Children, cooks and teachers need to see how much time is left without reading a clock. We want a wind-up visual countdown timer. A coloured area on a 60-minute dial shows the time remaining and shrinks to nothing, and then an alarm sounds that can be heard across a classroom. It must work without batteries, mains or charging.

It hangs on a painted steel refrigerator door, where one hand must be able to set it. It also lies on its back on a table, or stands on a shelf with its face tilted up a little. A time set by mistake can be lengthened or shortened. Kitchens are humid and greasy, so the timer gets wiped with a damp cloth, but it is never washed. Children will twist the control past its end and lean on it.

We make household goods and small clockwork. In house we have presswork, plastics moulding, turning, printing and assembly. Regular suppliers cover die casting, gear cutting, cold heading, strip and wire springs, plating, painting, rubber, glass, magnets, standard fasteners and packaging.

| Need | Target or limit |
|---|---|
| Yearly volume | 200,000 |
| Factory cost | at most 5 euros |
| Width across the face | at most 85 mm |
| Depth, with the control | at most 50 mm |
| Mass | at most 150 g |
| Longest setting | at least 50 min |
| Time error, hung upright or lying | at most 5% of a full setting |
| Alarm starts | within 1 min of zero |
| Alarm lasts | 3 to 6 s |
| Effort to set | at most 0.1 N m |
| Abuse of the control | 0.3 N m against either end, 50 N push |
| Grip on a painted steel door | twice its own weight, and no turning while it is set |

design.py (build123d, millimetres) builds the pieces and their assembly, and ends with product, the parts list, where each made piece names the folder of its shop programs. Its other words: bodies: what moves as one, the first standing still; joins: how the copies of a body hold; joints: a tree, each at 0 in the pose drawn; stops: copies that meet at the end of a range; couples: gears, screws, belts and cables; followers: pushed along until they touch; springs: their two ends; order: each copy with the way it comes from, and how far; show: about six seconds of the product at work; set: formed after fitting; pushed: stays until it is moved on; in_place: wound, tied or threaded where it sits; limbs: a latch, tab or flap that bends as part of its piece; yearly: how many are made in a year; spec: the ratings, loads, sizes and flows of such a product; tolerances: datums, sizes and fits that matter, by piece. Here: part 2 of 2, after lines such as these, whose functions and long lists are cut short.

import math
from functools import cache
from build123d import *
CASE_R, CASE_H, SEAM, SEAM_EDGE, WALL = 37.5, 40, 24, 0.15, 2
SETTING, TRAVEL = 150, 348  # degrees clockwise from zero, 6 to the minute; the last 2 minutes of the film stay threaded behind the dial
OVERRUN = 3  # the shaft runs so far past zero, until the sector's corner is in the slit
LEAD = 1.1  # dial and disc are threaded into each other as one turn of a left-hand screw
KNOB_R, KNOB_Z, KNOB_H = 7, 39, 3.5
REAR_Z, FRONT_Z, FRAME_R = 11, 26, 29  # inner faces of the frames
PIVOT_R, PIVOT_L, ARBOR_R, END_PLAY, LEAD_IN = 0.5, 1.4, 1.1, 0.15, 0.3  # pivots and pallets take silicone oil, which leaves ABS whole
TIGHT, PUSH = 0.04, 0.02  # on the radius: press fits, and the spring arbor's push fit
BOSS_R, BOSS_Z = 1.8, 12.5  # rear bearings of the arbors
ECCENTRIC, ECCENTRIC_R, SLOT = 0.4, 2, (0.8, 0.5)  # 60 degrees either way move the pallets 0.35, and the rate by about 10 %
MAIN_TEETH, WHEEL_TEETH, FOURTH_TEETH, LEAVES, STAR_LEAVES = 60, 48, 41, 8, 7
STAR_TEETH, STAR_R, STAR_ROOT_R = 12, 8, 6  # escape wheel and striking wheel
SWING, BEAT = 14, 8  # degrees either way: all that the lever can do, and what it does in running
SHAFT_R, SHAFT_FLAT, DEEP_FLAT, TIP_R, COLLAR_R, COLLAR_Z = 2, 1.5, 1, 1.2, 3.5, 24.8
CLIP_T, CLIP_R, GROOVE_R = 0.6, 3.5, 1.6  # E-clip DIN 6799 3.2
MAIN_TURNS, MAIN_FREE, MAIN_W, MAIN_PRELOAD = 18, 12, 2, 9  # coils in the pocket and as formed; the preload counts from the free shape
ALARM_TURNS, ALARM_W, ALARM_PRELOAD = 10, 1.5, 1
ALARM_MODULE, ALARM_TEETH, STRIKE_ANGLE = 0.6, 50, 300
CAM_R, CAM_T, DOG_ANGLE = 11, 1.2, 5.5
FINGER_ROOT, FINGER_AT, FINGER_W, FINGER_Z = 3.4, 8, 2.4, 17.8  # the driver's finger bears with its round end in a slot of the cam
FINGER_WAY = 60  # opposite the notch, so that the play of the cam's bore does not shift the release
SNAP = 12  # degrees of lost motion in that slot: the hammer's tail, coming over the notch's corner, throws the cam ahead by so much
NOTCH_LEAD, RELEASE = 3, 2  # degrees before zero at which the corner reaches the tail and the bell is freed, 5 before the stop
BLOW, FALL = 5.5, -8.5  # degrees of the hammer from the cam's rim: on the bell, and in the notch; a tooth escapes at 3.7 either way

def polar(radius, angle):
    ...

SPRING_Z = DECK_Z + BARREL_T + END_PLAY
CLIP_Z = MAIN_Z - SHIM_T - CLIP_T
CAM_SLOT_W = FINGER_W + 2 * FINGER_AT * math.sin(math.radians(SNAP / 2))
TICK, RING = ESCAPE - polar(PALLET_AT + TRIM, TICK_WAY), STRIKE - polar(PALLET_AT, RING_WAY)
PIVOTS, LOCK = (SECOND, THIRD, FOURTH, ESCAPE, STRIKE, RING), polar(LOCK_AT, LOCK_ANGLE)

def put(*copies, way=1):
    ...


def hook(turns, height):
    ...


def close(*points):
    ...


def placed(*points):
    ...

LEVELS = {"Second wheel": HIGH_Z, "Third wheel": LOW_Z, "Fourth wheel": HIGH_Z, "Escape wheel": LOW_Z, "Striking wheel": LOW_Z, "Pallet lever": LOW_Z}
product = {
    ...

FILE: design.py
    "stops": [
        {"joint": "set", "at": SETTING + OVERRUN, "between": ["Spring arbor-1", "Front frame-1"]},
        {"joint": "set", "at": SETTING - TRAVEL, "between": ["Spring arbor-1", "Front frame-1"]},
        *[{"joint": "trip", "at": end, "between": ["Alarm cam-1", "Cam driver-1"]} for end in (-SNAP, 0)],
        {"joint": "ring", "at": BLOW, "between": ["Hammer-1", "Bell-1"]}, {"joint": "ring", "at": FALL, "between": ["Hammer-1", "Alarm cam-1"]},
    ],

    "couples": [  # the springs drive both trains from their slow ends; they are listed from the ends that pace them
        {"follows": "fourth", "drive": "escape", "ratio": -STAR_LEAVES / FOURTH_TEETH, "between": ["Fourth wheel-1", "Escape wheel-1"]},
        {"follows": "third", "drive": "fourth", "ratio": -LEAVES / WHEEL_TEETH, "between": ["Third wheel-1", "Fourth wheel-1"]},
        {"follows": "second", "drive": "third", "ratio": -LEAVES / WHEEL_TEETH, "between": ["Second wheel-1", "Third wheel-1"]},
        {"follows": "main", "drive": "second", "ratio": -LEAVES / MAIN_TEETH, "between": ["Main wheel-1", "Second wheel-1"]},
        {"follows": "float", "drive": "set", "ratio": -LEAD / 360, "between": ["Sector disc-1", "Dial-1"], "left": True},
        {"follows": "alarm", "drive": "strike", "ratio": -STAR_LEAVES / ALARM_TEETH, "between": ["Alarm wheel-1", "Striking wheel-1"]},
    ],
    "followers": [
        {"joint": "escape", "between": ["Escape wheel-1", "Pallet lever-1"], "toward": 1, "runs_on": 360 / STAR_TEETH},
        {"joint": "strike", "between": ["Striking wheel-1", "Pallet lever-2"], "toward": -1, "runs_on": 360 / STAR_TEETH},
        {"joint": "ratchet", "between": ["Alarm arbor-1", "Alarm cam-1"], "pushed": True},
        {"joint": "pawl", "between": ["pawl", "Alarm wheel-1"], "toward": -1},
    ],
    "springs": [  # flat spirals that give a torque about the shaft, and no pull from hook to hook
        {"copy": "Mainspring-1", "from": ["case", hook(MAIN_TURNS, SPRING_Z + MAIN_W / 2)], "to": ["shaft", hook(0, SPRING_Z + MAIN_W / 2)]},
        {"copy": "Alarm spring-1", "from": ["case", hook(ALARM_TURNS, REAR_Z + ALARM_W / 2)], "to": ["alarm arbor", hook(0, REAR_Z + ALARM_W / 2)]},
    ],
    "order": [
        put("Front shell-1"),
        {"group": "movement", "steps": [
            put("Rear frame-1"), put("Eccentric bearing-1"), put("Alarm spring-1"), put("Alarm wheel-1"), put("Alarm arbor-1"), put("Alarm cam-1"),
            {"group": "escape lever", "steps": [put("Pallet lever-1"), put("Inertia disc-1", way=-1)]}, put("@escape lever"),
            {"group": "hammer", "steps": [put("Pallet lever-2"), put("Hammer-1", way=-1)]}, put("@hammer"),
            put("Striking wheel-1", "Escape wheel-1", "Third wheel-1"), put("Second wheel-1", "Fourth wheel-1"),
            {"group": "clutch", "steps": [put("Set shaft-1"), put("Clutch spring-1", way=-1), put("Main wheel-1", way=-1), put("Shim ring-1", way=-1),
                                          {"put": ["Clip-1"], "from": list(polar(-1, -SETTING)), "travel": 20}, put("Cam driver-1", way=-1)]},
            put("@clutch"),
            put("Front frame-1"), put("Screw-1", "Screw-2", "Screw-3"),
            # The bare shaft is turned once round and on to 25 minutes: that preloads the alarm spring, and pawl and cam keep it wound
            {"group": "barrel", "steps": [put("Barrel-1"), put("Mainspring-1"), put("Spring arbor-1")]}, put("@barrel"),
            # The clutch holds the shaft while the barrel is turned anticlockwise until the beat is right, and locked; the eccentric trims the rest
            put("Screw-8")]},
        put("@movement", way=-1), put("Screw-4", "Screw-5", "Screw-6", way=-1), put("Bell-1", way=-1), put("Washer-1", way=-1), put("Screw-7", way=-1),
        {"group": "display", "steps": [put("Dial-1"), {"put": ["Sector disc-1"], "in_place": "threaded"}, put("Disc hub-1", way=-1)]},
        put("@display"), put("Lens-1"),
        {"group": "knob", "steps": [put("Knob-1"), put("Knob core-1", way=-1)]}, put("@knob"),  # with the bell's screw standing on the bench
        {"group": "back", "steps": [put("Rear shell-1"), put("Magnet-1", way=-1)]}, put("@back", way=-1),
    ],
    "show": [
        {"move": {"set": SETTING - 330}, "seconds": 1.2}, {"move": {"set": 0, "trip": -SNAP}, "seconds": 0.8},
        *[{"move": {"tick": side * BEAT}, "seconds": 0.1} for side in (1, -1, 1, -1, 0)],
        {"move": {"set": SETTING - RELEASE}, "seconds": 2.5, "steady": True},
        {"move": {"trip": 0}, "seconds": 0.1},
        *[{"move": {"ring": swing}, "seconds": 0.1} for swing in (FALL, BLOW) * 5],
    ],

    "tolerances": {  # pivots and their holes are precision-moulded
        **{name: close((PIVOT_R, 0, BOSS_Z - 0.5 - level), (PIVOT_R, 0, FRONT_Z + 0.5 - level)) for name, level in LEVELS.items()},
        "Rear frame": close(*[spot + (0, 0, REAR_Z) for spot in PIVOTS]), "Front frame": close(*[spot + (0, 0, 1) for spot in (*PIVOTS, TICK)]),
        "Eccentric bearing": close((0, -ECCENTRIC, 0.5)),
        # The driver's bore and the cam's slot set the release; the collar and the groove set the clutch's preload
        "Cam driver": close((TIGHT - SHAFT_R, 0, CLIP_Z - FINGER_Z - 1)),
        "Alarm cam": placed(*[Vector(FINGER_AT - 1, side * CAM_SLOT_W / 2, CAM_T / 2).rotate(Axis.Z, FINGER_WAY + SNAP / 2) for side in (1, -1)]),
        "Set shaft": placed((0.5 - COLLAR_R, 0, COLLAR_Z), (-(SHAFT_R + GROOVE_R) / 2, 0, CLIP_Z)),
    },
    "spec": {"size": [2 * CASE_R, 2 * CASE_R, KNOB_Z + KNOB_H],
             "loads": [{"joint": "set", "newton_metres": 0.3}, {"on": "Knob-1", "newtons": 50, "way": [0, 0, -1], "at": [0, 0, KNOB_Z + KNOB_H]}]},
}
